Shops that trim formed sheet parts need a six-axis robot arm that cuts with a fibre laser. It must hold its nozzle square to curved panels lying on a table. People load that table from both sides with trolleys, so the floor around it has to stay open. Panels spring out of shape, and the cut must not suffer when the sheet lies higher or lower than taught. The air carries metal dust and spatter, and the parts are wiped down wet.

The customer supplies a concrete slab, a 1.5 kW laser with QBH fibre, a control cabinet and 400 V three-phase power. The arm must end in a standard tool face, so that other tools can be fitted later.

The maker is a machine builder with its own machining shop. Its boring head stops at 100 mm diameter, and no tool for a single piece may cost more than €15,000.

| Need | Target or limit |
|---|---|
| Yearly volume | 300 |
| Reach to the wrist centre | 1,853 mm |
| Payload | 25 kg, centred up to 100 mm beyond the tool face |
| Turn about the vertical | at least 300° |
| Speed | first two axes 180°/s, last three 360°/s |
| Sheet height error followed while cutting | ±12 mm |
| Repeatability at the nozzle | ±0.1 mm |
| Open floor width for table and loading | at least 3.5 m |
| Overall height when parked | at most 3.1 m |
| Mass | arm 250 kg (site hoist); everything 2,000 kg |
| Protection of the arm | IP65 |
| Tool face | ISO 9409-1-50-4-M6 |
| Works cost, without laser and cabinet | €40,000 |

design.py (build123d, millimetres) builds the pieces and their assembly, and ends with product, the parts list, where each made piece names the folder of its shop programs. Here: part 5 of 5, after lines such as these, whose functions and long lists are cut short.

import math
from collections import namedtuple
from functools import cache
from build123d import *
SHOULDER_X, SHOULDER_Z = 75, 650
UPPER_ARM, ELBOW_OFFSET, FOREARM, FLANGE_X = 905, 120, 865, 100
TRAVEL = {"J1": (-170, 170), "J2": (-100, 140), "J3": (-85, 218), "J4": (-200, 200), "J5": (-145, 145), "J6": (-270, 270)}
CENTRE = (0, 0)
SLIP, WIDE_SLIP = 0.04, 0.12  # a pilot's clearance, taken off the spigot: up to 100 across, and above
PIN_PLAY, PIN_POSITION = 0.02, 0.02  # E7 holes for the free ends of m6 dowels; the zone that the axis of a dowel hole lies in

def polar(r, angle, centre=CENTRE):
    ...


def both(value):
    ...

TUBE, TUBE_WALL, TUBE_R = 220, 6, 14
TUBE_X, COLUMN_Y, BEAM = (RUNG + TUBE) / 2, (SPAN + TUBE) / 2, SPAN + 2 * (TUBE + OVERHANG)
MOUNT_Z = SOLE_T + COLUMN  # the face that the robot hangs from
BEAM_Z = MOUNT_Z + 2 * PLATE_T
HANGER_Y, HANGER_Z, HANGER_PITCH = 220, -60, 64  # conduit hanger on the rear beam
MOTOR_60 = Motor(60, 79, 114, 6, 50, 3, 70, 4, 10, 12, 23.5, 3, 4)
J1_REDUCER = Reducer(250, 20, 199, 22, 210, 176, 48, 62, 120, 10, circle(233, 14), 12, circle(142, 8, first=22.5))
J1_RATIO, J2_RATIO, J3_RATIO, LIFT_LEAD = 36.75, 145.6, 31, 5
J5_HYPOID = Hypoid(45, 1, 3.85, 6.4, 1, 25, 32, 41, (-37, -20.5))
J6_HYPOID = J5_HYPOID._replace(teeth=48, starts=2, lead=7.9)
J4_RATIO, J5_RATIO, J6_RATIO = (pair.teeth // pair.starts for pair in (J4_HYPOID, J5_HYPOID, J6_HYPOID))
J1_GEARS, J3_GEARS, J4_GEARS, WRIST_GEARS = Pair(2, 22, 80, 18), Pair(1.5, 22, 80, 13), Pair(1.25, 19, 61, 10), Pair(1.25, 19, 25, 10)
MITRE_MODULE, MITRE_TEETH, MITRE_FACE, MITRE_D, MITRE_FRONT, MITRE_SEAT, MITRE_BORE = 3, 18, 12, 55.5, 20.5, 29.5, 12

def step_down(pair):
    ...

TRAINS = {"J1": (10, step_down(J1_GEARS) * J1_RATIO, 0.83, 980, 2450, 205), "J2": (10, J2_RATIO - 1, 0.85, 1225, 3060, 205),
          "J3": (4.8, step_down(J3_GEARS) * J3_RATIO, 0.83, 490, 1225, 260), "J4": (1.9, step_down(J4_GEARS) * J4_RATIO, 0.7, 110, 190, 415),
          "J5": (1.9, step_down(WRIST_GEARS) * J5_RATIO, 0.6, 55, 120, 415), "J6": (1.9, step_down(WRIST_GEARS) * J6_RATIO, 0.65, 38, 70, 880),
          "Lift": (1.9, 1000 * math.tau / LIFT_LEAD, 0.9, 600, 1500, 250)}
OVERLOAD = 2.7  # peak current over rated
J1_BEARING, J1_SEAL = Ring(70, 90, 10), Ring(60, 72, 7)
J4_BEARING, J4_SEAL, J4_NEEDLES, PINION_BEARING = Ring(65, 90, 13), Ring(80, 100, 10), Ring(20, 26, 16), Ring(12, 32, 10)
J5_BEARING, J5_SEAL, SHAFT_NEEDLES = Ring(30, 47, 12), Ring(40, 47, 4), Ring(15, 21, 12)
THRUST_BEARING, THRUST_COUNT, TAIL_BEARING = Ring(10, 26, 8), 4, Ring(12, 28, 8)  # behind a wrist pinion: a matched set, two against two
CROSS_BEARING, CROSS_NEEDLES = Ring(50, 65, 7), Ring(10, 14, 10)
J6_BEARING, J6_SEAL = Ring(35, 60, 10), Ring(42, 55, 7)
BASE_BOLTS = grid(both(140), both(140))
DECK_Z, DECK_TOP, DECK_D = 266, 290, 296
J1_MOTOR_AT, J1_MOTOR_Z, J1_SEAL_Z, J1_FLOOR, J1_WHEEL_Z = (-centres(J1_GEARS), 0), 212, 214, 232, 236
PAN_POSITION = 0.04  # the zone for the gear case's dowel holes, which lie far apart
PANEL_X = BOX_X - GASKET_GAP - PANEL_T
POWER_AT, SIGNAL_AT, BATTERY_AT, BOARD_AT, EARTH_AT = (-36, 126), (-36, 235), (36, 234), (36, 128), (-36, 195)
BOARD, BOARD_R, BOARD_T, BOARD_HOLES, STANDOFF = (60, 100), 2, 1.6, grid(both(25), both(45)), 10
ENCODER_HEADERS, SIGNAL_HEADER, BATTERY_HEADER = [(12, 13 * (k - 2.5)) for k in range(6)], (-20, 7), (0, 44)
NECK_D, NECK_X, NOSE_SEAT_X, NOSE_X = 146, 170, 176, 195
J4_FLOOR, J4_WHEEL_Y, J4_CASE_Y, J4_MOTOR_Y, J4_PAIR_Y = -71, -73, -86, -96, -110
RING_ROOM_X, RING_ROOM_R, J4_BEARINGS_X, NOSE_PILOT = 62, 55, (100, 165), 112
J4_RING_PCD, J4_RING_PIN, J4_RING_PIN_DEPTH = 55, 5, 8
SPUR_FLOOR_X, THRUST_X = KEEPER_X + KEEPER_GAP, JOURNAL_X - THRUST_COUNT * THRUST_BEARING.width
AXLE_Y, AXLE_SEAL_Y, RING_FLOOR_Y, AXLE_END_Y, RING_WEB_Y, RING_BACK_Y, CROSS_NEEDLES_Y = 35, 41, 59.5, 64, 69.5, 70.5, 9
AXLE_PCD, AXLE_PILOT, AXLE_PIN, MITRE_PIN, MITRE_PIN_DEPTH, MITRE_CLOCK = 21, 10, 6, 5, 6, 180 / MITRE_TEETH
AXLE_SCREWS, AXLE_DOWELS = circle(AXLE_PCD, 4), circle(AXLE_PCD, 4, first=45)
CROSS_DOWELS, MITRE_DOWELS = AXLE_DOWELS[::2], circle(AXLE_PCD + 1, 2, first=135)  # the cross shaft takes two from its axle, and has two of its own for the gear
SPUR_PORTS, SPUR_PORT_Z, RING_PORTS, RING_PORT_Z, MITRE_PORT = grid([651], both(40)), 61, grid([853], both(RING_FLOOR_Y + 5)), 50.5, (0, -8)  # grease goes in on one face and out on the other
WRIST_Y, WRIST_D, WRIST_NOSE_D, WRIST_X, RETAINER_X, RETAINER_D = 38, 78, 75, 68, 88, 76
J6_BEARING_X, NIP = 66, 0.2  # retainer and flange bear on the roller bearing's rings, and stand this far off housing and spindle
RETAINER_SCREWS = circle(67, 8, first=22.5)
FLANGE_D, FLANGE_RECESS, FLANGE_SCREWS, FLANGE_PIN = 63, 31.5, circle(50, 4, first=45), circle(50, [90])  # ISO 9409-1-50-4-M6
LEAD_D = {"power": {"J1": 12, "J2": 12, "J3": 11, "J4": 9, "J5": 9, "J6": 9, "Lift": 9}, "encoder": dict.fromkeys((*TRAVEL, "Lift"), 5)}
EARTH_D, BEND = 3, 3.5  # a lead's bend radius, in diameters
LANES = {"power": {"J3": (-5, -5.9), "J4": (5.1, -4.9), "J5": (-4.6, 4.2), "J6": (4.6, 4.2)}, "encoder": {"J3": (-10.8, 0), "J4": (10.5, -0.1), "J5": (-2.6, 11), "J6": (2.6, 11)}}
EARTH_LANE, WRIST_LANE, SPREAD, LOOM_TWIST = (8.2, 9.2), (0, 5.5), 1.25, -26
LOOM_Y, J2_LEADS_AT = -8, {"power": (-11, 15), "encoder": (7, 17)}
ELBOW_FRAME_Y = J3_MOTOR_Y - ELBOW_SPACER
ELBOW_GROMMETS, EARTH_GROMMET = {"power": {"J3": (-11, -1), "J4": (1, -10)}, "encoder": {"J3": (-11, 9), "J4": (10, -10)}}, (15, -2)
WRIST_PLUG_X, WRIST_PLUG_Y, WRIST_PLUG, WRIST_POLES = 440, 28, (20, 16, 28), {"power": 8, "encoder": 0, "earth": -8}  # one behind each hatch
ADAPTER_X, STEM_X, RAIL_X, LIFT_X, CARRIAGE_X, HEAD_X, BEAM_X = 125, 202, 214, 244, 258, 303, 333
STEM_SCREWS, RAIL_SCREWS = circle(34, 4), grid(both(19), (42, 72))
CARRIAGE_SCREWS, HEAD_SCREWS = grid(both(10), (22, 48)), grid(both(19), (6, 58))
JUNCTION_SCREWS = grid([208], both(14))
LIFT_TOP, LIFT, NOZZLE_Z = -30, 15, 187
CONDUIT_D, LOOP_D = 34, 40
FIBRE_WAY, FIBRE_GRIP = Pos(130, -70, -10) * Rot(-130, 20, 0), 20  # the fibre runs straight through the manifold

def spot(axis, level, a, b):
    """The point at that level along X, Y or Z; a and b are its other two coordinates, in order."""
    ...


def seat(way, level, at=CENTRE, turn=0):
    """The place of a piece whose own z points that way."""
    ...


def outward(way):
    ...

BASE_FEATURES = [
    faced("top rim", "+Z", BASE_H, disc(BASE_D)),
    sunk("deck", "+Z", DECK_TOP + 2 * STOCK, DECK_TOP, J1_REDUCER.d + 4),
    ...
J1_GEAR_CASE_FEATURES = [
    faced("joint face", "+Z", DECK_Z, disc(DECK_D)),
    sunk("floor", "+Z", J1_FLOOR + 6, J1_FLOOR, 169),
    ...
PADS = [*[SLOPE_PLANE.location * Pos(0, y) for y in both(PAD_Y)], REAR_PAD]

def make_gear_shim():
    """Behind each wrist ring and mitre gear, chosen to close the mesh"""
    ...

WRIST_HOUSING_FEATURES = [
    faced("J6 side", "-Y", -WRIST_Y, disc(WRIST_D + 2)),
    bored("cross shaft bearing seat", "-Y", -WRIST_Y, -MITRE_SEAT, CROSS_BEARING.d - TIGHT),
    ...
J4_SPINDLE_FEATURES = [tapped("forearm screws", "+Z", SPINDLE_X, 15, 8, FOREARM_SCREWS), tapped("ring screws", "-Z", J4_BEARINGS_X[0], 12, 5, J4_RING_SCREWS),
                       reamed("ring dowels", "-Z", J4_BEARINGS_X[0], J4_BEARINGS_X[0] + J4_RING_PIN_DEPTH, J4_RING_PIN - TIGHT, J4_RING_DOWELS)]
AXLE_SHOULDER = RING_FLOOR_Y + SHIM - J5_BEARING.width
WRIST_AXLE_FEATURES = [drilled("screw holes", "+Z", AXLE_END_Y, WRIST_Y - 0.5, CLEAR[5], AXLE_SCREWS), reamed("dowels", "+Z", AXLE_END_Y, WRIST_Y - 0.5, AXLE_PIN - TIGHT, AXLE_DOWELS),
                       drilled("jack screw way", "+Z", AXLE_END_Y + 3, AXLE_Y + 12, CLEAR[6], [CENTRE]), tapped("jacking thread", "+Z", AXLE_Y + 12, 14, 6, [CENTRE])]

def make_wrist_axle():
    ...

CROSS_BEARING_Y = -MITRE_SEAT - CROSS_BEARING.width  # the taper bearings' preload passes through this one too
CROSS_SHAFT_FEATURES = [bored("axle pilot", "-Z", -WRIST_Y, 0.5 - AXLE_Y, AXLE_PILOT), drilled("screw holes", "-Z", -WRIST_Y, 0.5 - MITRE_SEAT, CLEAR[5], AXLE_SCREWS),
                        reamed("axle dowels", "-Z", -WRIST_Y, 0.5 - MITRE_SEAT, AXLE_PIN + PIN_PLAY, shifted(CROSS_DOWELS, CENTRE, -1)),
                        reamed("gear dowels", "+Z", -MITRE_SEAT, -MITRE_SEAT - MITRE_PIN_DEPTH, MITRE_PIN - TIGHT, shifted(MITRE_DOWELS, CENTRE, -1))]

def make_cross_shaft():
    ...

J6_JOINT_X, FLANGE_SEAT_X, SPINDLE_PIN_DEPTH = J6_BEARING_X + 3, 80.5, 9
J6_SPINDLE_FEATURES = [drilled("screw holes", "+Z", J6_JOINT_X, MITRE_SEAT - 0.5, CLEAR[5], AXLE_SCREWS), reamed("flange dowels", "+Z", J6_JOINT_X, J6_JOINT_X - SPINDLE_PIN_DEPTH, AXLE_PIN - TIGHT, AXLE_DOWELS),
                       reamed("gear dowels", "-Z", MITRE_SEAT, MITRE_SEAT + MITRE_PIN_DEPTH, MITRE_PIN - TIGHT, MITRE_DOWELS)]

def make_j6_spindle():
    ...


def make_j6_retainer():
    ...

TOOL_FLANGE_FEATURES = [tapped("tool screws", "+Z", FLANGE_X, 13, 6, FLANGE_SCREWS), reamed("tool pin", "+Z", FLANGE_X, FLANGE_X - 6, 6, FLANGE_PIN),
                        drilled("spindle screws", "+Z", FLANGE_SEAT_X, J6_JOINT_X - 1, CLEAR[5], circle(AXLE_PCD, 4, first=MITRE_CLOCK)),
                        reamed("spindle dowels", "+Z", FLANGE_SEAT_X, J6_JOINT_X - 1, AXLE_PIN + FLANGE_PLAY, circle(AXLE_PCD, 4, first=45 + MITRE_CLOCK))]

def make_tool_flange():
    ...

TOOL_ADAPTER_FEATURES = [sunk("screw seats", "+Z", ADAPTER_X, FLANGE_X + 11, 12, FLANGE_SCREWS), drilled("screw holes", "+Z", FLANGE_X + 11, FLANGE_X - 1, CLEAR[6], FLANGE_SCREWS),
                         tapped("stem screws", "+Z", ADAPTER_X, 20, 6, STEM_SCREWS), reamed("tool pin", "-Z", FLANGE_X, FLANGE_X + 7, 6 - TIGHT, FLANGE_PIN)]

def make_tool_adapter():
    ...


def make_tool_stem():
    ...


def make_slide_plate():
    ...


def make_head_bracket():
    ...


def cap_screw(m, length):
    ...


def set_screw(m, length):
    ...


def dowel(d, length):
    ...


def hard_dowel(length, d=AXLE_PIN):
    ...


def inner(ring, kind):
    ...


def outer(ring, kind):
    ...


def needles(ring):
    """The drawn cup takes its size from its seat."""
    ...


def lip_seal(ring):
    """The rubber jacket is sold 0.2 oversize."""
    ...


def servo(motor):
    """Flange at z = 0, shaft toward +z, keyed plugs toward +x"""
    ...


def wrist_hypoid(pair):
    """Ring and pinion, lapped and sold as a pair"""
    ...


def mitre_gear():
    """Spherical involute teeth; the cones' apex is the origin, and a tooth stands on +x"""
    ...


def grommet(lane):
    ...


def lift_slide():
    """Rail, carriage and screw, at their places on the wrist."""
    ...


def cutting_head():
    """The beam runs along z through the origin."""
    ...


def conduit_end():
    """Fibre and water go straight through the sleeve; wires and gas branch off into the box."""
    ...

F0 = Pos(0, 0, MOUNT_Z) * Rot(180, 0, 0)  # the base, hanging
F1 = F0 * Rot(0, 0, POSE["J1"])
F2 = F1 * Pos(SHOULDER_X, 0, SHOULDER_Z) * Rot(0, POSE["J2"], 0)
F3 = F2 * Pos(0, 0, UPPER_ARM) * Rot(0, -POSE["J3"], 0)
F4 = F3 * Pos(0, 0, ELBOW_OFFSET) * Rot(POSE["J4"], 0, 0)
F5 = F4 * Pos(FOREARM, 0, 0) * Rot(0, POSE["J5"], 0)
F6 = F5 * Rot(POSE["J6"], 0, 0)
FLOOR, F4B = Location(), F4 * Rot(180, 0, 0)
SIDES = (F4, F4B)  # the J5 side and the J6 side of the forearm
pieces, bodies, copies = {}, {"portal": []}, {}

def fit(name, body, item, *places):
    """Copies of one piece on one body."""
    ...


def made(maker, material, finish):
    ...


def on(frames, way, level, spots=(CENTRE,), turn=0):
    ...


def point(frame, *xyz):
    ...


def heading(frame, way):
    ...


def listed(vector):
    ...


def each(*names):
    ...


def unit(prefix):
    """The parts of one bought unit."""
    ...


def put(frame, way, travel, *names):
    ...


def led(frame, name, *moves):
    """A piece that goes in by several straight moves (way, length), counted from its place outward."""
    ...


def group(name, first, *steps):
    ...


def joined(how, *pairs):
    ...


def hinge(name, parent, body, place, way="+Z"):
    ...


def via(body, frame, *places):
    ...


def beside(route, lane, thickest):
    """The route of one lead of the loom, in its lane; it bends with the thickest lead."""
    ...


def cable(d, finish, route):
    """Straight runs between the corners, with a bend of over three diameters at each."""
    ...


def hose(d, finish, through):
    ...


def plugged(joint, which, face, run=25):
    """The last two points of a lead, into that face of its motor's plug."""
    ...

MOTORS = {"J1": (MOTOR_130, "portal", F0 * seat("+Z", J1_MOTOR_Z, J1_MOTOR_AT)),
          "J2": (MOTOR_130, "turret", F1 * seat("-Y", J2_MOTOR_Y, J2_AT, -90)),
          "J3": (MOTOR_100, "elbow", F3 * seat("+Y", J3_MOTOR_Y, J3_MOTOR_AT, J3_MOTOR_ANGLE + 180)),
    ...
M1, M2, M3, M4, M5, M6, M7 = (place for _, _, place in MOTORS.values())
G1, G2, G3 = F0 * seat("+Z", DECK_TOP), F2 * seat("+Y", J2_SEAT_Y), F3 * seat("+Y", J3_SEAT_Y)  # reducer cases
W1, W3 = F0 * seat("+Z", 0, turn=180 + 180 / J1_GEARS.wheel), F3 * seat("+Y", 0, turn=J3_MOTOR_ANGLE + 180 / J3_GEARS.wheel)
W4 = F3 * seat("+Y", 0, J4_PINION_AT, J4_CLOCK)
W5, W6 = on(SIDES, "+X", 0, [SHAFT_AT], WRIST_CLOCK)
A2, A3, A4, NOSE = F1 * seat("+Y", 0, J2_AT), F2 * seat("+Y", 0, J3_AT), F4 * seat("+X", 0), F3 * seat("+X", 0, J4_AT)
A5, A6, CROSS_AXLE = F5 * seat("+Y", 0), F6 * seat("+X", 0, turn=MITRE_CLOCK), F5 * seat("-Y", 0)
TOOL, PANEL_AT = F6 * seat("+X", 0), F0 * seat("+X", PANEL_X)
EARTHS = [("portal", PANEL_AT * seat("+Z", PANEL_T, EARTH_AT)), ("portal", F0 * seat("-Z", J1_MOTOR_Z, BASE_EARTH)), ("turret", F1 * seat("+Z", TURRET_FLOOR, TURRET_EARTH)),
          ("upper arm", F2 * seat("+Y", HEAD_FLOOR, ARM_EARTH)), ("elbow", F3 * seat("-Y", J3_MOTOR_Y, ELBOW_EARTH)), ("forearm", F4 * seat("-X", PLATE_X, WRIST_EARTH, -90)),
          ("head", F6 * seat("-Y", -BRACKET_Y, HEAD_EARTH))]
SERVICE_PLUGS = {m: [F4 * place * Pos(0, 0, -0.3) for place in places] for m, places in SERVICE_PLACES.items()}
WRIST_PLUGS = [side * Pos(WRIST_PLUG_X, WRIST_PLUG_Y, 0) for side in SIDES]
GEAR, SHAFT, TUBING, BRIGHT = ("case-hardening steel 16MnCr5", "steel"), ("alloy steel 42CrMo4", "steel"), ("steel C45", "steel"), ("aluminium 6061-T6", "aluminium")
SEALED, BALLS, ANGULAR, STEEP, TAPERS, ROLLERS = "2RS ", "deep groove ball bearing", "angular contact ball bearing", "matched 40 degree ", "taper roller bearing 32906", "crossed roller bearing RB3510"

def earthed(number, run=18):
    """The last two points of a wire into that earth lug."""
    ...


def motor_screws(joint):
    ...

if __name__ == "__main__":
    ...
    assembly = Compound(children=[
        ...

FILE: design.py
        *fit("Wrist grease plug", "wrist", set_screw(6, 6), *[F5 * seat(way, outward(way) * (WRIST_D / 2 - 0.5), MITRE_PORT) for way in ("+Z", "-Z")]),  # Wrist grease plug
        *fit("J5 bearing inner ring", "wrist", inner(J5_BEARING, TAPERS), *on(A5, "+Z", AXLE_SHOULDER)),  # J5 bearing inner ring
        *fit("Wrist axle", "wrist", made(make_wrist_axle, *SHAFT), A5),  # Wrist axle
        *fit("Gear shim", "wrist", made(make_gear_shim, "spring steel", "steel"), *on(A5, "+Z", AXLE_END_Y)),  # Gear shim
        *fit("J5 hypoid ring", "wrist", wrist_hypoid(J5_HYPOID)["ring"], A5),  # J5 hypoid ring
        *fit("J5 ring dowel", "wrist", hard_dowel(45), *on(A5, "-Z", RING_WEB_Y, AXLE_DOWELS)),  # J5 ring dowel
        *fit("J5 ring screw", "wrist", cap_screw(5, 45), *on(A5, "+Z", RING_WEB_Y, AXLE_SCREWS)),  # J5 ring screw
        *fit("J5 bearing inner ring", "cross shaft", inner(J5_BEARING, TAPERS), *on(CROSS_AXLE, "+Z", AXLE_SHOULDER)),  # J5 bearing inner ring
        *fit("Wrist axle", "cross shaft", made(make_wrist_axle, *SHAFT), CROSS_AXLE),  # Wrist axle
        *fit("Gear shim", "cross shaft", made(make_gear_shim, "spring steel", "steel"), *on(CROSS_AXLE, "+Z", AXLE_END_Y), *on(CROSS_AXLE, "-Z", MITRE_SEAT)),  # Gear shim
        *fit("J6 hypoid ring", "cross shaft", wrist_hypoid(J6_HYPOID)["ring"], CROSS_AXLE),  # J6 hypoid ring
        *fit("J6 ring dowel", "cross shaft", hard_dowel(40), *on(CROSS_AXLE, "-Z", RING_WEB_Y, CROSS_DOWELS)),  # J6 ring dowel
        *fit("J6 ring screw", "cross shaft", cap_screw(5, 50), *on(CROSS_AXLE, "+Z", RING_WEB_Y, AXLE_SCREWS)),  # J6 ring screw
        *fit("Cross shaft", "cross shaft", made(make_cross_shaft, *GEAR), A5),  # Cross shaft
        *fit("Mitre dowel", "cross shaft", hard_dowel(2 * MITRE_PIN_DEPTH, MITRE_PIN), *on(CROSS_AXLE, "-Z", MITRE_SEAT + MITRE_PIN_DEPTH, MITRE_DOWELS)),  # Mitre dowel
        *fit("Mitre gear", "cross shaft", mitre_gear(), CROSS_AXLE),  # Mitre gear
        *fit("Cross bearing inner ring", "cross shaft", inner(CROSS_BEARING, SEALED + ANGULAR), *on(A5, "+Z", CROSS_BEARING_Y)),  # Cross bearing inner ring
        *fit("Cross bearing outer ring", "wrist", outer(CROSS_BEARING, SEALED + ANGULAR), *on(A5, "+Z", CROSS_BEARING_Y)),  # Cross bearing outer ring
        *fit("Cross needle bearing", "wrist", needles(CROSS_NEEDLES), *on(A5, "+Z", CROSS_NEEDLES_Y)),  # Cross needle bearing
        *fit("J6 bearing outer ring", "wrist", outer(J6_BEARING, ROLLERS), *on(F5, "-X", J6_BEARING_X)),  # J6 bearing outer ring
        *fit("J6 bearing inner ring", "flange", inner(J6_BEARING, ROLLERS), *on(F5, "-X", J6_BEARING_X)),  # J6 bearing inner ring
        *fit("J6 retainer", "wrist", made(make_j6_retainer, "steel C45", "blackened steel"), *on(F5, "+X", 0)),  # J6 retainer
        *fit("Retainer screw", "wrist", cap_screw(3, 25), *on(F5, "+X", RETAINER_X - 4, RETAINER_SCREWS)),  # Retainer screw
        *fit("J6 seal", "wrist", lip_seal(J6_SEAL), *on(F5, "-X", RETAINER_X)),  # J6 seal
        *fit("J6 spindle", "flange", made(make_j6_spindle, *SHAFT), A6),  # J6 spindle
        *fit("Mitre dowel", "flange", hard_dowel(2 * MITRE_PIN_DEPTH, MITRE_PIN), *on(A6, "-Z", MITRE_SEAT + MITRE_PIN_DEPTH, MITRE_DOWELS)),  # Mitre dowel
        *fit("Gear shim", "flange", made(make_gear_shim, "spring steel", "steel"), *on(A6, "-Z", MITRE_SEAT)),  # Gear shim
        *fit("Mitre gear", "flange", mitre_gear(), A6),  # Mitre gear
        *fit("Tool flange", "flange", made(make_tool_flange, "alloy steel 42CrMo4", "blackened steel"), TOOL),  # Tool flange
        *fit("Flange dowel", "flange", hard_dowel(16), *on(A6, "+Z", J6_JOINT_X - SPINDLE_PIN_DEPTH + 0.5, AXLE_DOWELS)),  # Flange dowel
        *fit("Flange screw", "flange", cap_screw(5, 60), *on(A6, "+Z", FLANGE_SEAT_X, AXLE_SCREWS)),  # Flange screw
        # ---- height slide and cutting head
        *fit("Tool pin", "flange", dowel(6, 12), *on(TOOL, "+Z", FLANGE_X - 5.5, FLANGE_PIN)),  # Tool pin
        *fit("Tool adapter", "flange", made(make_tool_adapter, *BRIGHT), TOOL),  # Tool adapter
        *fit("Adapter screw", "flange", cap_screw(6, 20), *on(TOOL, "+Z", FLANGE_X + 11, FLANGE_SCREWS)),  # Adapter screw
        *fit("Tool stem", "flange", made(make_tool_stem, *BRIGHT), TOOL),  # Tool stem
        *fit("Slide plate", "flange", made(make_slide_plate, *BRIGHT), F6),  # Slide plate
        *fit("Stem screw", "flange", cap_screw(6, 100), *on(TOOL, "+Z", RAIL_X - 7, STEM_SCREWS)),  # Stem screw
        *fit("Conduit manifold", "flange", conduit_end(), F6),  # Conduit manifold
        *fit("Manifold screw", "flange", cap_screw(5, 12), *on(F6, "-Y", -36, JUNCTION_SCREWS)),  # Manifold screw
        *fit("Lift slide rail", "flange", lift_slide()["rail"], F6),  # Lift slide rail
        *fit("Lift slide carriage", "head", lift_slide()["carriage"], F6),  # Lift slide carriage
        *fit("Lift slide spindle", "Lift rotor", lift_slide()["screw"], M7 * Pos(0, 0, -LIFT_TOP)),  # Lift slide spindle
        *fit("Rail screw", "flange", cap_screw(5, 20), *on(F6, "-X", STEM_X, RAIL_SCREWS)),  # Rail screw
        *fit("Lift motor stator", "flange", servo(MOTOR_60)["stator"], M7),  # Lift motor stator
        *fit("Lift motor brake", "flange", servo(MOTOR_60)["brake"], M7),  # Lift motor brake
        *fit("Lift motor encoder", "flange", servo(MOTOR_60)["encoder"], M7),  # Lift motor encoder
        *fit("Lift motor rotor", "Lift rotor", servo(MOTOR_60)["rotor"], M7),  # Lift motor rotor
        *fit("Lift motor screw", "flange", cap_screw(4, 14), *motor_screws("Lift")),  # Lift motor screw
        *fit("Head bracket", "head", made(make_head_bracket, *BRIGHT), F6),  # Head bracket
        *fit("Bracket screw", "head", cap_screw(5, 20), *on(F6, "+X", CARRIAGE_X + 10, CARRIAGE_SCREWS)),  # Bracket screw
        *fit("Cutting head body", "head", cutting_head()["body"], F6 * Pos(BEAM_X, 0, 0)),  # Cutting head body
        *fit("Cutting head collimator", "head", cutting_head()["collimator"], F6 * Pos(BEAM_X, 0, 0)),  # Cutting head collimator
        *fit("Cutting head focus ring", "head", cutting_head()["focus ring"], F6 * Pos(BEAM_X, 0, 0)),  # Cutting head focus ring
        *fit("Cutting head sensor cone", "head", cutting_head()["sensor cone"], F6 * Pos(BEAM_X, 0, 0)),  # Cutting head sensor cone
        *fit("Cutting head insulator", "head", cutting_head()["insulator"], F6 * Pos(BEAM_X, 0, 0)),  # Cutting head insulator
        *fit("Cutting head nozzle", "head", cutting_head()["nozzle"], F6 * Pos(BEAM_X, 0, 0)),  # Cutting head nozzle
        *fit("Cutting head lens", "head", cutting_head()["lens"], *[F6 * Pos(BEAM_X, 0, z) for z in (-25, 80, 107)]),  # Cutting head lens
        *fit("Head screw", "head", cap_screw(5, 70), *on(F6, "+X", 2 * BEAM_X - HEAD_X, HEAD_SCREWS)),  # Head screw
    ])

    def rings(name, number=1):
        return f"{name} outer ring-{number}", f"{name} inner ring-{number}"

    def half(name, side):
        count = len(copies[name]) // 2
        return copies[name][side * count:][:count]

    def motor_group(joint, pinion):
        place = MOTORS[joint][2]
        return group(f"{joint} motor", unit(f"{joint} motor"), *[put(place, "+Z", 40, name) for name in (pinion, f"{joint} pinion washer", f"{joint} pinion screw")])

    def steps(frame, way, travel, *names):
        return [put(frame, way, travel, *([name] if isinstance(name, str) else name)) for name in names]

    def reducer_groups(joint, place):
        """The input sleeve stands on the press table to take its bearing, whose outer ring later slides into its seat."""
        *cased, sleeve = unit(f"{joint} reducer")
        return [group(f"{joint} input", sleeve, *steps(place, "-Z", 60, f"{joint} centre wheel", f"{joint} wheel screw", rings(f"{joint} bearing"))),
                group(f"{joint} reducer", cased, put(place, "+Z", 30, f"{joint} output seal"), put(place, "-Z", 60, f"@{joint} input"))]

    def earth_point(number):
        return steps(EARTHS[number - 1][1], "+Z", 150, *[f"Earth {name}-{number}" for name in ("lock washer", "lug", "screw")])

    portal = [
        # the portal is welded as two column frames and a ladder, then bolted up
        {"put": each("Anchor stud")},
        *[group(f"frame {k}", f"Sole plate-{k}", *steps(FLOOR, "+Z", 100, half("Column", k - 1)), put(FLOOR, "+Y", 300, f"Rung-{k}"), put(FLOOR, "+Z", 100, f"Cap plate-{k}")) for k in (1, 2)],
        *steps(FLOOR, "+Z", 100, "@frame 1", "@frame 2", "Anchor washer", "Anchor nut"),
        group("ladder", "Beam-1", *steps(FLOOR, "+X", 100, copies["Rung"][2:], "Beam-2"), put(FLOOR, "-Z", 100, "Cap plate-3", "Cap plate-4", "Beam pad")),
        *steps(FLOOR, "+Z", 300, "@ladder", "Cap bolt"),
        *steps(FLOOR, "-Z", 100, "Cap washer", "Cap nut", "Mounting plate", "Mounting bolt", "Base pin"),
    ]
    arm = [
        # base and J1
        group("gear case", "J1 gear case", *steps(F0, "+Z", 80, "J1 tube seal", "Gear case dowel"), put(F0, "-Z", 30, "J1 grease plug-1", "J1 motor O-ring"), *earth_point(2)),
        *reducer_groups("J1", G1),
        motor_group("J1", "J1 pinion"),
        group("panel", "Connector panel", *steps(F0, "-X", 50, "Board standoff", unit("Power"), unit("Signal"), "Battery box", "Socket screw"), *earth_point(1), *steps(F0, "+X", 40, "Backup board", "Board screw")),
        group("base", "Base",
              led(F0, "@gear case", ("-Z", 30), ("+X", 14), ("-Z", 280)), put(F0, "-Z", 300, "Gear case screw"),
              led(F0, "@J1 motor", ("-Z", 56), ("+X", 40), ("-Z", 230)), *steps(F0, "-Z", 260, "J1 motor screw", copies["Spacer"][:2]),
              *steps(F0, "+Z", 130, "J1 case O-ring", "@J1 reducer", "J1 case screw")),
        {"put": ["@base"]},
        # turret
        group("turret", "Turret", *earth_point(3), put(F1, "-Z", 40, "J1 buffer"), put(F1, "+Z", 30, "Eyebolt"), *steps(F1, "+Y", 50, "Zero bar", "Zero bar screw"),
              *[step for k, pad in enumerate(PADS) for step in steps(F1 * pad, "+Z", 300, f"J2 stop pad-{k + 1}", copies["Stop pad screw"][2 * k:][:2])]),
        *steps(F1, "+Z", 580, "@turret", "J1 carrier washer", "J1 carrier screw", "J1 tube O-ring", "J1 cable tube", "J1 tube screw", "J1 grease plug-2"),
        # the harness is plugged to the open panel and laid through the J1 tube into both cheeks; only then are base and turret closed
        led(F0, "Loom frame", ("-Z", 20), ("+X", 20), ("-Z", 220)), put(F0, "-Z", 260, "Loom frame screw"), *steps(F0, "-X", 60, "Panel gasket", "@panel", "Panel screw"),
        *steps(F1, "+Z", 400, "Turret gasket", "Turret cover", "Turret cover screw"),
        # upper arm and J2; from here the harness is drawn through each link as it goes on
        group("upper arm", "Upper arm", *steps(F2, "+Y", 200, unit("J2 reducer")[:-1], "J2 case screw", "J2 seal"), *steps(F2, "-Y", 50, rings("J2 bearing"), "Trunnion seal", "J3 stop pin"),
              put(F2, "-Z", 20, "J2 grease plug"), *earth_point(4)),
        put(F1, "+Z", 330, "@upper arm"),
        group("J2 motor", unit("J2 motor"), *steps(M2, "+Z", 90, "J2 reducer input", "J2 draw screw")),
        *steps(F1, "+Y", 280, "Sleeve O-ring", "J2 sleeve", "J2 carrier screw", "J2 sleeve screw", "J2 motor O-ring", "@J2 motor", "J2 motor screw", "Motor lead clip", "Lead clip screw"),
        *steps(F1, "-Y", 100, "Trunnion O-ring", "J2 trunnion", "Trunnion screw"),
        # elbow, J3 and J4
        *reducer_groups("J3", G3),
        motor_group("J3", "J3 pinion"),
        motor_group("J4", "Motor pinion-1"),
        group("J4 pinion", "J4 hypoid pinion", *steps(F3, "-Y", 60, "J4 spur wheel", "Pinion shim-1")),
        group("J4 drive", "J4 drive housing", *steps(F3, "-Y", 60, rings("Pinion bearing", 2), rings("Pinion bearing"), "Bearing keeper-1", copies["Keeper screw"][:3], "J4 grease plug-3"),
              *steps(F3, "+Y", 60, "J4 drive dowel", "@J4 pinion"), *steps(F3, "-Y", 60, "J4 shaft washer", "J4 shaft screw")),
        group("J4 spindle", "J4 nose", *steps(F3, "+X", 170, rings("J4 bearing", 2), "Preload shim", "J4 spindle", "J4 front seal"), *steps(F3, "-X", 80, rings("J4 bearing"), "J4 ring dowel", "J4 ring shim", "J4 hypoid ring", "J4 ring screw")),
        group("elbow", "Elbow housing", *steps(F3, "+Y", 120, "J3 tube seal", "J3 case O-ring", "@J3 reducer", "J3 case screw", "J3 buffer", copies["J4 grease plug"][:2]),
              *earth_point(5), *steps(F3, "-Y", 220, "J3 grease plug-1", "J4 needle bearing", "@J4 drive", "J4 drive screw"), *steps(F3, "+X", 140, "J4 rear seal", "Nose O-ring", "@J4 spindle", "Nose screw"),
              *steps(F3, "-Y", 220, "J4 motor O-ring", "@J4 motor", "J4 motor screw", "J3 motor O-ring", "@J3 motor", "J3 motor screw")),
        put(F3, "-Y", 150, "@elbow"),
        *steps(F2, "+Y", 200, "J3 carrier washer", "J3 carrier screw", "J3 tube O-ring", "J3 cable tube", "J3 tube screw", "J3 grease plug-2"),
        # the wrist and its fork are built on the bench
        group("cross shaft", "Cross shaft", *steps(A5, "+Z", 60, rings("Cross bearing"), half("Mitre dowel", 0), "Gear shim-3", "Mitre gear-1")),
        group("J6 spindle", "J6 spindle", *steps(A6, "-Z", 30, half("Mitre dowel", 1), "Gear shim-4", "Mitre gear-2"), put(A6, "+Z", 30, *rings("J6 bearing"))),
        group("wrist", "Wrist housing", put(F5, "+Z", 20, "Wrist grease plug-9"), put(F5, "-Z", 20, "Wrist grease plug-10"), *steps(F5, "-Y", 80, "Cross needle bearing", "@cross shaft"),
              *steps(F5, "+X", 80, "@J6 spindle", "J6 retainer", "Retainer screw", "J6 seal", "Flange dowel", "Tool flange", "Flange screw")),
        *[group(f"{joint} shaft", f"{joint} hypoid pinion", *steps(place, "-Z", 70, *[rings(f"{joint} shaft bearing", n) for n in range(THRUST_COUNT, 0, -1)], f"{joint} pinion nut", f"Drive shaft-{k}"),
                put(place, "+X", 30, f"{joint} pinion pin"), *steps(place, "-Z", 140, f"Thrust sleeve-{k}", rings(f"{joint} tail bearing")), put(place, "+X", 30, f"{joint} shaft key"))
          for k, joint, place in ((1, "J5", W5), (2, "J6", W6))],
        *[group(f"{joint} axle", f"Wrist axle-{k}", *steps(side, "+Y", 60, rings("J5 bearing", k), f"{joint} ring dowel")) for k, joint, side in ((1, "J5", F4), (2, "J6", F4B))],
        group("fork", "Wrist fork", *[step for k, side in enumerate(SIDES) for step in (put(side, "+Z", 30, *copies["Wrist grease plug"][4 * k:][:4]), put(side, "+Y", 40, f"J5 seal-{k + 1}"))],
              *steps(F4, "-X", 230, "Shaft needle bearing", "@J5 shaft", "@J6 shaft", copies["Bearing keeper"][1:], copies["Keeper screw"][3:],
                     "Wrist spur wheel", ("J5 shaft washer", "J6 shaft washer"), ("J5 shaft screw", "J6 shaft screw"))),
        # the wrist motors and their earth lug get their tails on the bench; the tails end behind the hatches
        motor_group("J5", "Motor pinion-2"),
        motor_group("J6", "Motor pinion-3"),
        group("wrist motors", "Motor plate", *earth_point(6), *steps(F4, "-X", 140, "Wrist motor O-ring", "@J5 motor", "J5 motor screw", "@J6 motor", "J6 motor screw")),
        group("forearm", "Forearm", put(F4, "+Y", 20, "Equipment plug"),
              *[put(place, "+Z", 30, plug) for place, plug in zip(sum(SERVICE_PLUGS.values(), []), each("Air port plug", "Signal port plug"))]),
        *steps(F4, "+X", 460, "@forearm", "Forearm screw", "Fork dowel", "@wrist motors", "@fork", "Fork screw", "@wrist"),
        *[step for k, joint, side in ((1, "J5", F4), (2, "J6", F4B)) for step in steps(
            side, "+Y", 60, f"@{joint} axle", f"Axle shim-{k}", f"Axle keeper-{k}", half("Axle keeper screw", k - 1),
            f"Gear shim-{k}", f"{joint} hypoid ring", f"{joint} ring screw", f"Wrist gasket-{k}", f"Wrist cover-{k}", half("Wrist cover screw", k - 1))],
        # the rest of the harness is clamped and plugged, then the covers are closed
        led(F4, "Wrist loom clip-2", ("+Y", 5), ("-Z", 4), ("+Y", 100)), put(F4, "+Y", 100, "Clip screw-3"),
        *[put(side, "+Y", 70, f"Wrist connector socket-{k + 1}", f"Wrist connector plug-{k + 1}") for k, side in enumerate(SIDES)],
        *steps(F3, "-Y", 200, "Spacer-3", "Wrist loom clip-1", "Elbow clip screw", "Elbow frame spacer"), led(F3, "Elbow lead frame", ("-Y", 40), ("-Z", 30), ("-Y", 160)),
        *steps(F3, "-Y", 200, "Elbow frame screw", "Elbow gasket", "Elbow cover", "Elbow cover screw"),
        *steps(F2, "+Y", 200, "Loom clip-2", "Clip screw-2", "Arm gasket", "Arm cover", "Arm cover screw", "Cover plug-3"),
        *steps(F1, "-Y", 100, "Loom clip-1", "Clip screw-1", "Cheek gasket-2", "Cable cover", "Cable cover screw"),
        *steps(F1, "+Y", 100, "Cheek gasket-1", "Motor cover", "Motor cover screw", copies["Cover plug"][:2]),
        *[step for k, side in enumerate(SIDES) for step in steps(side, "+Y", 40, f"Hatch gasket-{k + 1}", f"Forearm hatch-{k + 1}", half("Hatch screw", k))],
    ]

    order = [
        *portal,
        # the arm is built on a stand, then hoisted under the portal
        *[step for step in arm if "group" in step], {"group": "arm", "steps": [step for step in arm if "group" not in step]},
        put(F0, "+Z", 80, "@arm"),
        *[led(F0, copy, ("+Z", 70), ("+Y", 3 * y)) for name in ("Base washer", "Base bolt") for copy, (_, y) in zip(copies[name], BASE_BOLTS)],
        *steps(FLOOR, "+Z", 260, "Lid gasket", "Service lid", "Lid screw"),
        # slide, head and conduit
        group("adapter", "Tool adapter", put(F6, "-X", 20, "Tool pin")),
        *steps(F6, "+X", 120, "@adapter", "Adapter screw", "Tool stem", "Slide plate", "Stem screw", unit("Lift slide")),
        put(F6, "-X", 30, "Rail screw"),
        *steps(F6, "-Z", 140, unit("Lift motor"), "Lift motor screw"),
        *steps(F6, "-Y", 60, "Conduit manifold", "Manifold screw"),
        *steps(F6, "+X", 100, "Head bracket", "Bracket screw", unit("Cutting head"), "Head screw"), *earth_point(7),
        *steps(FLOOR, "-X", 60, "Conduit hanger", "Hanger screw"),
    ]

    # Screws are class 12.9 (button and countersunk 10.9) and go in with threadlocker; plugs, and screws in through holes, with thread sealant.
    # Gear case, carriers, J4 drive housing, spindle, motor plate, axles, retainer and flange are bedded on anaerobic flange sealant; neither film is listed
    joins = [
        *joined("weld", *[(f"Column-{k}", f"{host}-{(k + 1) // 2}") for k in range(1, 5) for host in ("Sole plate", "Cap plate", "Rung")],  # MAG fillet welds, beads not drawn
                *[(name, beam) for beam in copies["Beam"] for name in (*copies["Rung"][2:], "Cap plate-3", "Cap plate-4", "Beam pad")]),
        *joined("press", ("Base pin", "Mounting plate"), ("Gear case dowel", "J1 gear case"), ("Board standoff", "Connector panel"), ("J3 stop pin", "Upper arm"), ("J4 drive dowel", "J4 drive housing"),
                ("Fork dowel", "Forearm"), ("J4 ring dowel", "J4 spindle"), ("J5 ring dowel", "Wrist axle-1"), ("J6 ring dowel", "Wrist axle-2"), ("Flange dowel", "J6 spindle"), ("Tool pin", "Tool adapter"),
                ("J1 output seal", "J1 reducer case"), ("J3 output seal", "J3 reducer case"), ("J4 needle bearing", "Elbow housing"),
                *[(pin, host) for k, host in enumerate(("Cross shaft", "J6 spindle")) for pin in half("Mitre dowel", k)],
                ("J1 tube seal", "J1 gear case"), ("J2 seal", "Upper arm"), ("Trunnion seal", "Upper arm"), ("J3 tube seal", "Elbow housing"), ("J4 rear seal", "Elbow housing"),
                ("J4 front seal", "J4 nose"), ("J5 seal", "Wrist fork"), ("J6 seal", "J6 retainer"), ("Shaft needle bearing", "Wrist fork"), ("Cross needle bearing", "Wrist housing"),
                ("J5 hypoid pinion", "Drive shaft-1"), ("J6 hypoid pinion", "Drive shaft-2"), ("J5 pinion pin", "Drive shaft-1"), ("J6 pinion pin", "Drive shaft-2"),
                ("J5 shaft bearing inner ring", "J5 hypoid pinion"), ("J6 shaft bearing inner ring", "J6 hypoid pinion"), ("J5 tail bearing inner ring", "Drive shaft-1"), ("J6 tail bearing inner ring", "Drive shaft-2"),
                ("J5 bearing outer ring", "Wrist fork"), ("J5 bearing inner ring-1", "Wrist axle-1"), ("J5 bearing inner ring-2", "Wrist axle-2"),
                ("J1 bearing inner ring", "J1 reducer input"), ("J3 bearing inner ring", "J3 reducer input"),
                *[pair for name, housing, shaft in (("J2", "Upper arm", "J2 trunnion"), ("J4", "J4 nose", "J4 spindle"),
                                                    ("Pinion", "J4 drive housing", "J4 hypoid pinion"), ("Cross", "Wrist housing", "Cross shaft"), ("J6", "Wrist housing", "J6 spindle"))
                  for pair in ((f"{name} bearing outer ring", housing), (f"{name} bearing inner ring", shaft))]),
    ]

    # Supply rails, all from the controller cabinet behind its breaker and fuses; its two-channel stop circuit opens the drive contactors, drops the brakes and shuts the laser:
    #   400 V three-phase from the six-axis amplifier, through the power socket and one power lead to each motor; at top speed a motor's back EMF is 275 V at most:
    #     J1, J2 11 A (30 A peak) on 40 A poles and 2.5 mm2; J3 5.5 A (15 A) on 40 A poles and 1.5 mm2; J4 to J6 2.2 A (6 A) on 10 A poles and 0.75 mm2
    #   24 V, 4 A from the brake output: twelve 10 A poles, and two cores of each power lead
    #   5 V, 1.2 A and six serial pairs from the axis board: signal socket, backup board, one encoder lead to each motor
    #   6 V, under 1 mA from the battery box: backup board, one core of each encoder lead
    #   400 V, 2.2 A, brake and encoder of the lift motor, and the gap sensor: from the height controller, through the conduit with fibre, water, gas and earth
    #   protective earth: power socket to an earth screw on the panel and on each link up to the wrist, and one core of each power lead
    loom = [*via("portal", F0, (0, LOOM_Y, 195)), *via("turret", F1, (0, LOOM_Y, 340), (0, LOOM_Y, 412), (55, -180, 414), (73, -214, 505), (SHOULDER_X, -214, SHOULDER_Z)),
            *via("upper arm", F2, (0, -56, 0), (-4, -50, 140), (-15, 60, 300), (-15, 112, 590), (-15, 112, 760), (0, 142, UPPER_ARM)),
            *via("elbow", F3, (0, -48.5, 0), (40, -48.5, 69), (28, 0, ELBOW_OFFSET)), *via("forearm", F4, (230, 0, 0), (330, 0.5, 10.5), (375, 0.5, 10.5))]
    AT_ELBOW = [body for body, _ in loom].index("elbow")

    def to_elbow(lane, y):
        """From the entry frame to the J3 tube, and along it to that level."""
        route = beside(loom, lane, LEAD_D["power"]["J3"])[1:AT_ELBOW]
        return [*via("portal", F0, (*grommet(lane), J1_MOTOR_Z)), *route, ("elbow", route[-1][1] + heading(F3, "+Y") * (y - point(F3.inverse(), route[-1][1]).Y))]

    def gripped(at, y):
        """Straight through that grommet of the elbow's frame, and on to that level."""
        return via("elbow", F3, *[spot("Y", level, *at) for level in (ELBOW_FRAME_Y + 5, y)])

    def to_wrist(lane):
        return beside(loom, (lane[0] - WRIST_LANE[0], lane[1] - WRIST_LANE[1]), LEAD_D["power"]["J5"])[AT_ELBOW:]

    def in_line(number, which, end):
        """The last two points of a lead into a wrist connector: from the loom (-1) or from the motor (1)."""
        return via("forearm", WRIST_PLUGS[number], *[(end * (WRIST_PLUG[0] + gap), 0, WRIST_POLES[which]) for gap in (13, 0)])

    leads, tails, POWER_POLES = [], [], {"J1": 90, "J2": 103, "J5": 114, "J6": 124, "J3": 135, "J4": 146}
    for which, clip_x, j3_y, j3_run, j4_y, finish in (("power", 65.4, -86, 17, -93, "orange rubber"), ("encoder", 74.1, -76, 67, -96, "green rubber")):
        lane, j2, grip = LANES[which], J2_LEADS_AT[which], ELBOW_GROMMETS[which]
        routes = {"J2": [*via("portal", F0, (*j2, J1_MOTOR_Z)), *via("turret", F1, (*j2, 412), (clip_x - 8, 180, 412), (clip_x, 209, 464), (clip_x, 209, 503)), *plugged("J2", which, "+X", 25)],
                  "J3": [*to_elbow(lane["J3"], 10), *gripped(grip["J3"], j3_y), *plugged("J3", which, "+Z", j3_run)],
                  "J4": [*to_elbow(lane["J4"], 10), *gripped(grip["J4"], j4_y), *plugged("J4", which, "+Z")],
                  **{joint: [*to_elbow(lane[joint], 10), *to_wrist(lane[joint]), *in_line(k, which, -1)] for k, joint in enumerate(("J5", "J6"))}}
        tails += [cable(LEAD_D[which][joint], finish, [*in_line(k, which, 1)[::-1], *plugged(joint, which, "-Z", 18)]) for k, joint in enumerate(("J5", "J6"))]
        for k, joint in enumerate(TRAVEL):
            z = POWER_POLES[joint] if which == "power" else BOARD_AT[1] + ENCODER_HEADERS[k][1]
            start = [(PANEL_X + 24, -44, z), (-182, -74, z), (-128, -74, z)] if which == "power" else [(PANEL_X + STANDOFF + BOARD_T, 48, z), (-200, 48, z), (-176, 75, z), (-110, 75, z)]
            if joint == "J1":
                rest = plugged("J1", which, "-Y" if which == "power" else "+Y", 56)
            else:
                x, y, _ = point(F0.inverse(), routes[joint][0][1])
                rest = [*via("portal", F0, (x, -108, z) if which == "power" else (x - 35 * (joint == "J3"), 75, z), (x, y, z)), *routes[joint]]
            leads.append(cable(LEAD_D[which][joint], finish, via("portal", F0, *start) + rest))
    # the earth wires across J2 and J3 both go through the upper arm's clip with the loom
    j2_bond, j3_bond = (to_elbow((x, EARTH_LANE[1]), 10) for x in both(EARTH_LANE[0]))
    bonds = [via("portal", F0, (-182, -74, 186)), [*via("portal", F0, (34, 0, 170), (*grommet(EARTH_LANE), 170)), *via("turret", F1, (*grommet(EARTH_LANE), 392))],
             [*via("turret", F1, (-26, 20, 400), (-14, -40, 426)), *j2_bond[3:-2], *via("upper arm", F2, (12, 101, 790), (60, 112, 850))],
             [*via("upper arm", F2, (24, 124, 790), (20, 96, 650), (-26, 96, 650)), ("upper arm", (j3_bond[-4][1] + j3_bond[-3][1]) / 2), *j3_bond[-3:], *gripped(EARTH_GROMMET, -81), *via("elbow", F3, (19, -81, -36))], to_wrist(CENTRE)]

    def fibre(*places):
        return [(body, point(F6, *at), point(F6, *way) - F6.position) for body, at, way in places]

    def in_manifold(*levels):
        return [("flange", point(F6 * FIBRE_WAY, 0, 0, z), heading(F6 * FIBRE_WAY, "+Z")) for z in levels]

    FACE = STANDOFF + BOARD_T
    cables = [
        *leads,
        *tails,
        cable(6, "grey rubber", via("portal", PANEL_AT, (*SIGNAL_AT, 18), (*SIGNAL_AT, 44), (16, 135, 44), (16, 135, FACE))),  # signal socket to board
        *[cable(2, finish, via("portal", PANEL_AT, (y, BATTERY_AT[1], 0), (y, BATTERY_AT[1], 28), (y, 172, 28), (y, 172, FACE))) for y, finish in ((34.7, "red plastic"), (37.3, "black plastic"))],
        cable(EARTH_D, "green plastic", [*via("portal", PANEL_AT, (-30, 160, 24), (-30, 160, 37)), *earthed(0, 24)]),  # protective earth
        *[cable(EARTH_D, "green plastic", [*earthed(k, 30)[::-1], *route, *(in_line(0, "earth", -1) if route is bonds[-1] else earthed(k + 1))]) for k, route in enumerate(bonds)],  # and on from link to link
        cable(EARTH_D, "green plastic", [*in_line(0, "earth", 1)[::-1], *earthed(5, 110)]),
        hose(22, "black rubber", [("portal", point(F0, -280, POWER_AT[0], POWER_AT[1] - 46), (0, 0, 1)), ("portal", (-300, 10, BEAM_Z), (0, 0, 1))]),  # power from the cabinet, along the beam
        cable(10, "black rubber", via("portal", F0, (-272, SIGNAL_AT[0], SIGNAL_AT[1] - 16), (-312, -20, 160), (-312, 12, 60), (-312, 20, MOUNT_Z - BEAM_Z))),  # signals from the cabinet
        hose(CONDUIT_D, "black plastic", [("portal", (-TUBE_X - TUBE / 2 - 25, HANGER_Y, BEAM_Z + TUBE / 2 + HANGER_Z + 15), (0, 0, -1)), ("portal", (-404, HANGER_Y, 2400), (0.01, 0, -1)),
                                          ("portal", (-340, HANGER_Y, 1780), (0.27, 0, -1)), ("turret", (60, 160, 1130), (0.72, -0.1, -0.7)),
                                          *fibre(("forearm", (-602, -152, 240), (0.98, -0.22, 0.16)), ("forearm", (-349, -219, 247), (1, -0.2, -0.12)),
                                                 ("forearm", (-141, -244, 165), (0.96, 0.08, -0.39)), ("flange", (20, -183, 83), (0.83, 0.43, -0.33))),
                                          *in_manifold(-FIBRE_GRIP, 0)]),  # process conduit: the fibre in it bends no tighter than R200
        hose(LOOP_D, "aluminium", [*in_manifold(0, FIBRE_GRIP), *fibre(("flange", (126, 44, -84), (-0.49, 0.79, -0.39)), ("flange", (136, 168, -220), (0.56, 0.26, -0.75)), ("flange", (235, 156, -289), (0.86, -0.44, -0.23)),
                                                                      ("head", (315, 87, -272), (0.47, -0.69, 0.49)), ("head", (BEAM_X, 0, -100), (0, 0, 1)))]),  # fibre and water, wrapped in foil and bent to about R100
        *[cable(LEAD_D[which]["Lift"], "black rubber", [*via("flange", F6, (x, -46, -34)), *plugged("Lift", which, "+X", 200 - x)]) for x, which in ((167, "power"), (178, "encoder"))],
        cable(6, "blue plastic", [*via("flange", F6, (196, -68, -18), (300, -76, -60)), *via("head", F6, (BEAM_X, -74, -40), (BEAM_X, -70, 32), (BEAM_X, -40, 32))]),  # cutting gas
        cable(4, "black rubber", [*via("flange", F6, (196, -68, 8), (250, -64, 20)), *via("head", F6, (BEAM_X, -50, 125), (BEAM_X, -23, 125))]),  # gap sensor
        cable(EARTH_D, "green plastic", [*via("flange", F6, (196, -50, -5), (245, -52, -5)), *earthed(6)]),  # the head's earth
    ]

    def pinned(features, *datums, **band):
        """The reamed dowel holes of a piece, placed from its joint face and its register."""
        holes = [spot(f.way, (f.top + f.floor) / 2, *at) for f in features if f.name.endswith(("dowels", "pin")) for at in f.spots]
        return {"general": "ISO 2768-mK", "datums": [listed(at) for at in datums], "features": [{"at": listed(at), "position": PIN_POSITION, **band} for at in holes]}

    hub = polar(AXLE_PCD / 2 + 3, 22)
    tolerances = {
        "Base": pinned(BASE_FEATURES, (DECK_D / 2 - 10, 0, DECK_Z), (J1_REDUCER.pilot / 2, 0, DECK_Z + 10), size="H7", position=PAN_POSITION),
        "J1 gear case": pinned(J1_GEAR_CASE_FEATURES, (DECK_D / 2 - 10, 0, DECK_Z), (0, 0, J1_FLOOR - J1_BEARING.width / 2), size="H7", position=PAN_POSITION),
        "J4 spindle": pinned(J4_SPINDLE_FEATURES, (*polar(J4_RING_PCD / 2, 67), J4_BEARINGS_X[0]), (J4_BEARING.bore / 2, 0, J4_BEARINGS_X[1]), size="H7"),
        "Wrist axle": pinned(WRIST_AXLE_FEATURES, (*hub, AXLE_END_Y), (J5_BEARING.bore / 2, 0, RING_FLOOR_Y), size="H7"),
        "Wrist housing": pinned(WRIST_HOUSING_FEATURES, spot("Y", WRIST_Y, *hub), (0, WRIST_Y - 1, 0), size="H7"),
        "Cross shaft": pinned(CROSS_SHAFT_FEATURES, (*hub, -WRIST_Y), (0, 0, 1 - WRIST_Y)),
        "J6 spindle": pinned(J6_SPINDLE_FEATURES, (*hub, J6_JOINT_X), (J6_BEARING.bore / 2, 0, J6_BEARING_X), size="H7"),
        "Tool flange": pinned(TOOL_FLANGE_FEATURES, (J6_SEAL.bore / 2 - 2, 0, J6_BEARING_X), (J6_BEARING.bore / 2, 0, J6_JOINT_X - 1), size="H7"),
        "Tool adapter": pinned(TOOL_ADAPTER_FEATURES, (FLANGE_D / 2 - 2, 0, FLANGE_X), ((FLANGE_RECESS - SLIP) / 2, 0, FLANGE_X - 2), size="H7"),
    }

    product = {
        "name": "Inverted six-axis laser cutting robot",
        "yearly": 300,
        "pieces": pieces,
        "bodies": bodies,
        "joins": joins,
        "joints": [
            hinge("J1", "portal", "turret", G1), hinge("J2", "turret", "upper arm", F2, "+Y"), hinge("J3", "upper arm", "elbow", G3, "-Z"),
            hinge("J4", "elbow", "forearm", A4 * Pos(0, 0, NECK_X)), hinge("J5", "forearm", "wrist", A5), hinge("J6", "wrist", "flange", TOOL * Pos(0, 0, WRIST_X - 5)),
            {"name": "Lift", "type": "slide", "on": "flange", "moves": "head", "at": listed(point(F6, LIFT_X, 0, 35)), "axis": listed(heading(F6, "+Z")), "range": both(LIFT)},
            *[hinge(f"{joint} rotor", body, f"{joint} rotor", place) for joint, (_, body, place) in MOTORS.items()],
            hinge("J1 input", "portal", "J1 input", W1 * Pos(0, 0, J1_FLOOR)), hinge("J3 input", "elbow", "J3 input", W3), hinge("J4 shaft", "elbow", "J4 shaft", W4 * Pos(0, 0, J4_MOTOR_Y)),
            hinge("J5 shaft", "forearm", "J5 shaft", W5 * Pos(0, 0, THRUST_X)), hinge("J6 shaft", "forearm", "J6 shaft", W6 * Pos(0, 0, THRUST_X)), hinge("cross shaft", "wrist", "cross shaft", CROSS_AXLE),
        ],
        # J1, J2 and J3 meet their hard stops at both ends, half a degree past the controller's limits
        "stops": [{"joint": "Lift", "at": end, "between": each("Lift slide carriage", "Lift slide rail")} for end in both(LIFT)],
        # The J6 ring turns by J5 and J6 together, and the controller adds the two; its couple gives the J6 share only
        "couples": [
            {"follows": "cross shaft", "drive": "J6", "ratio": -1, "between": each("Mitre gear")},
            *[{"follows": follower, "drive": driver, "ratio": ratio, "between": each(*between), "unit": True} for follower, driver, ratio, *between in (
                ("J1 input", "J1", -J1_RATIO, "J1 reducer input", "J1 reducer carrier"), ("J2 rotor", "J2", J2_RATIO - 1, "J2 reducer input", "J2 reducer case"),
                ("J3 input", "J3", -J3_RATIO, "J3 reducer input", "J3 reducer carrier"), ("Lift rotor", "Lift", -360 / LIFT_LEAD, "Lift slide spindle", "Lift slide carriage"))],
            *[{"follows": f"{joint} shaft", "drive": driver, "ratio": ratio, "between": each(f"{joint} hypoid pinion", f"{joint} hypoid ring")}
              for joint, driver, ratio in (("J4", "J4", J4_RATIO), ("J5", "J5", J5_RATIO), ("J6", "cross shaft", J6_RATIO))],
            *[{"follows": f"{joint} rotor", "drive": f"{joint} {shaft}", "ratio": -step_down(pair), "between": each(*between)} for joint, shaft, pair, *between in (
                ("J1", "input", J1_GEARS, "J1 pinion", "J1 centre wheel"), ("J3", "input", J3_GEARS, "J3 pinion", "J3 centre wheel"), ("J4", "shaft", J4_GEARS, "Motor pinion-1", "J4 spur wheel"),
                ("J5", "shaft", WRIST_GEARS, "Motor pinion-2", "Wrist spur wheel-1"), ("J6", "shaft", WRIST_GEARS, "Motor pinion-3", "Wrist spur wheel-2"))],
        ],
        # rated and peak: the lesser of what the gearing bears and what the motor gives through it
        "drives": [{"joint": joint, "by": each(f"{joint} motor stator", f"{joint} motor rotor"), "rated": min(rated, round(motor * ratio * share)), "peak": min(peak, round(OVERLOAD * motor * ratio * share)),
                    "speed": speed, "brake": True, **({"with": "J5"} if joint == "J6" else {})}
                   for joint, (motor, ratio, share, rated, peak, speed) in TRAINS.items()],
        "tools": [{"on": "Tool flange-1", "at": listed(point(F6, FLANGE_X, 0, 0)), "payload_kg": 25}],
        "cables": cables,
        "tolerances": tolerances,
        "order": order,
        "show": [{"move": dict(zip((*TRAVEL, "Lift"), values)), "seconds": seconds} for seconds, *values in (
            (1.1, -40, -22, 22, 0, 44, 0, -15), (0.4, -40, -22, 22, 0, 44, 0, 12), (0.9, -25, -38, -20, 15, 22, -25, 5), (1.3, 30, -38, -20, -15, 22, 25, 10),
            (0.9, 45, -22, 22, -25, 36, 20, 2), (1.2, -40, -22, 22, 0, 44, 0, 12), (0.3, -40, -22, 22, 0, 44, 0, -15), (0.9, 0, 0, 0, 0, 0, 0, 0))],
        "stands": False,
        "mounted": each("Sole plate", "Anchor stud"),
        # 210 kg of arm; 6 kg of head and 1515 kg of portal are estimates
        "spec": {"grams": 1731000, "volts": 400, "watts": 1000, "mates": [["Tool flange-1", "PCD 50"]],
                 "loads": [{"on": "Tool flange-1", "newtons": 245, "way": [0, 0, -1], "at": listed(point(F6, FLANGE_X, 0, 0))}]},
    }
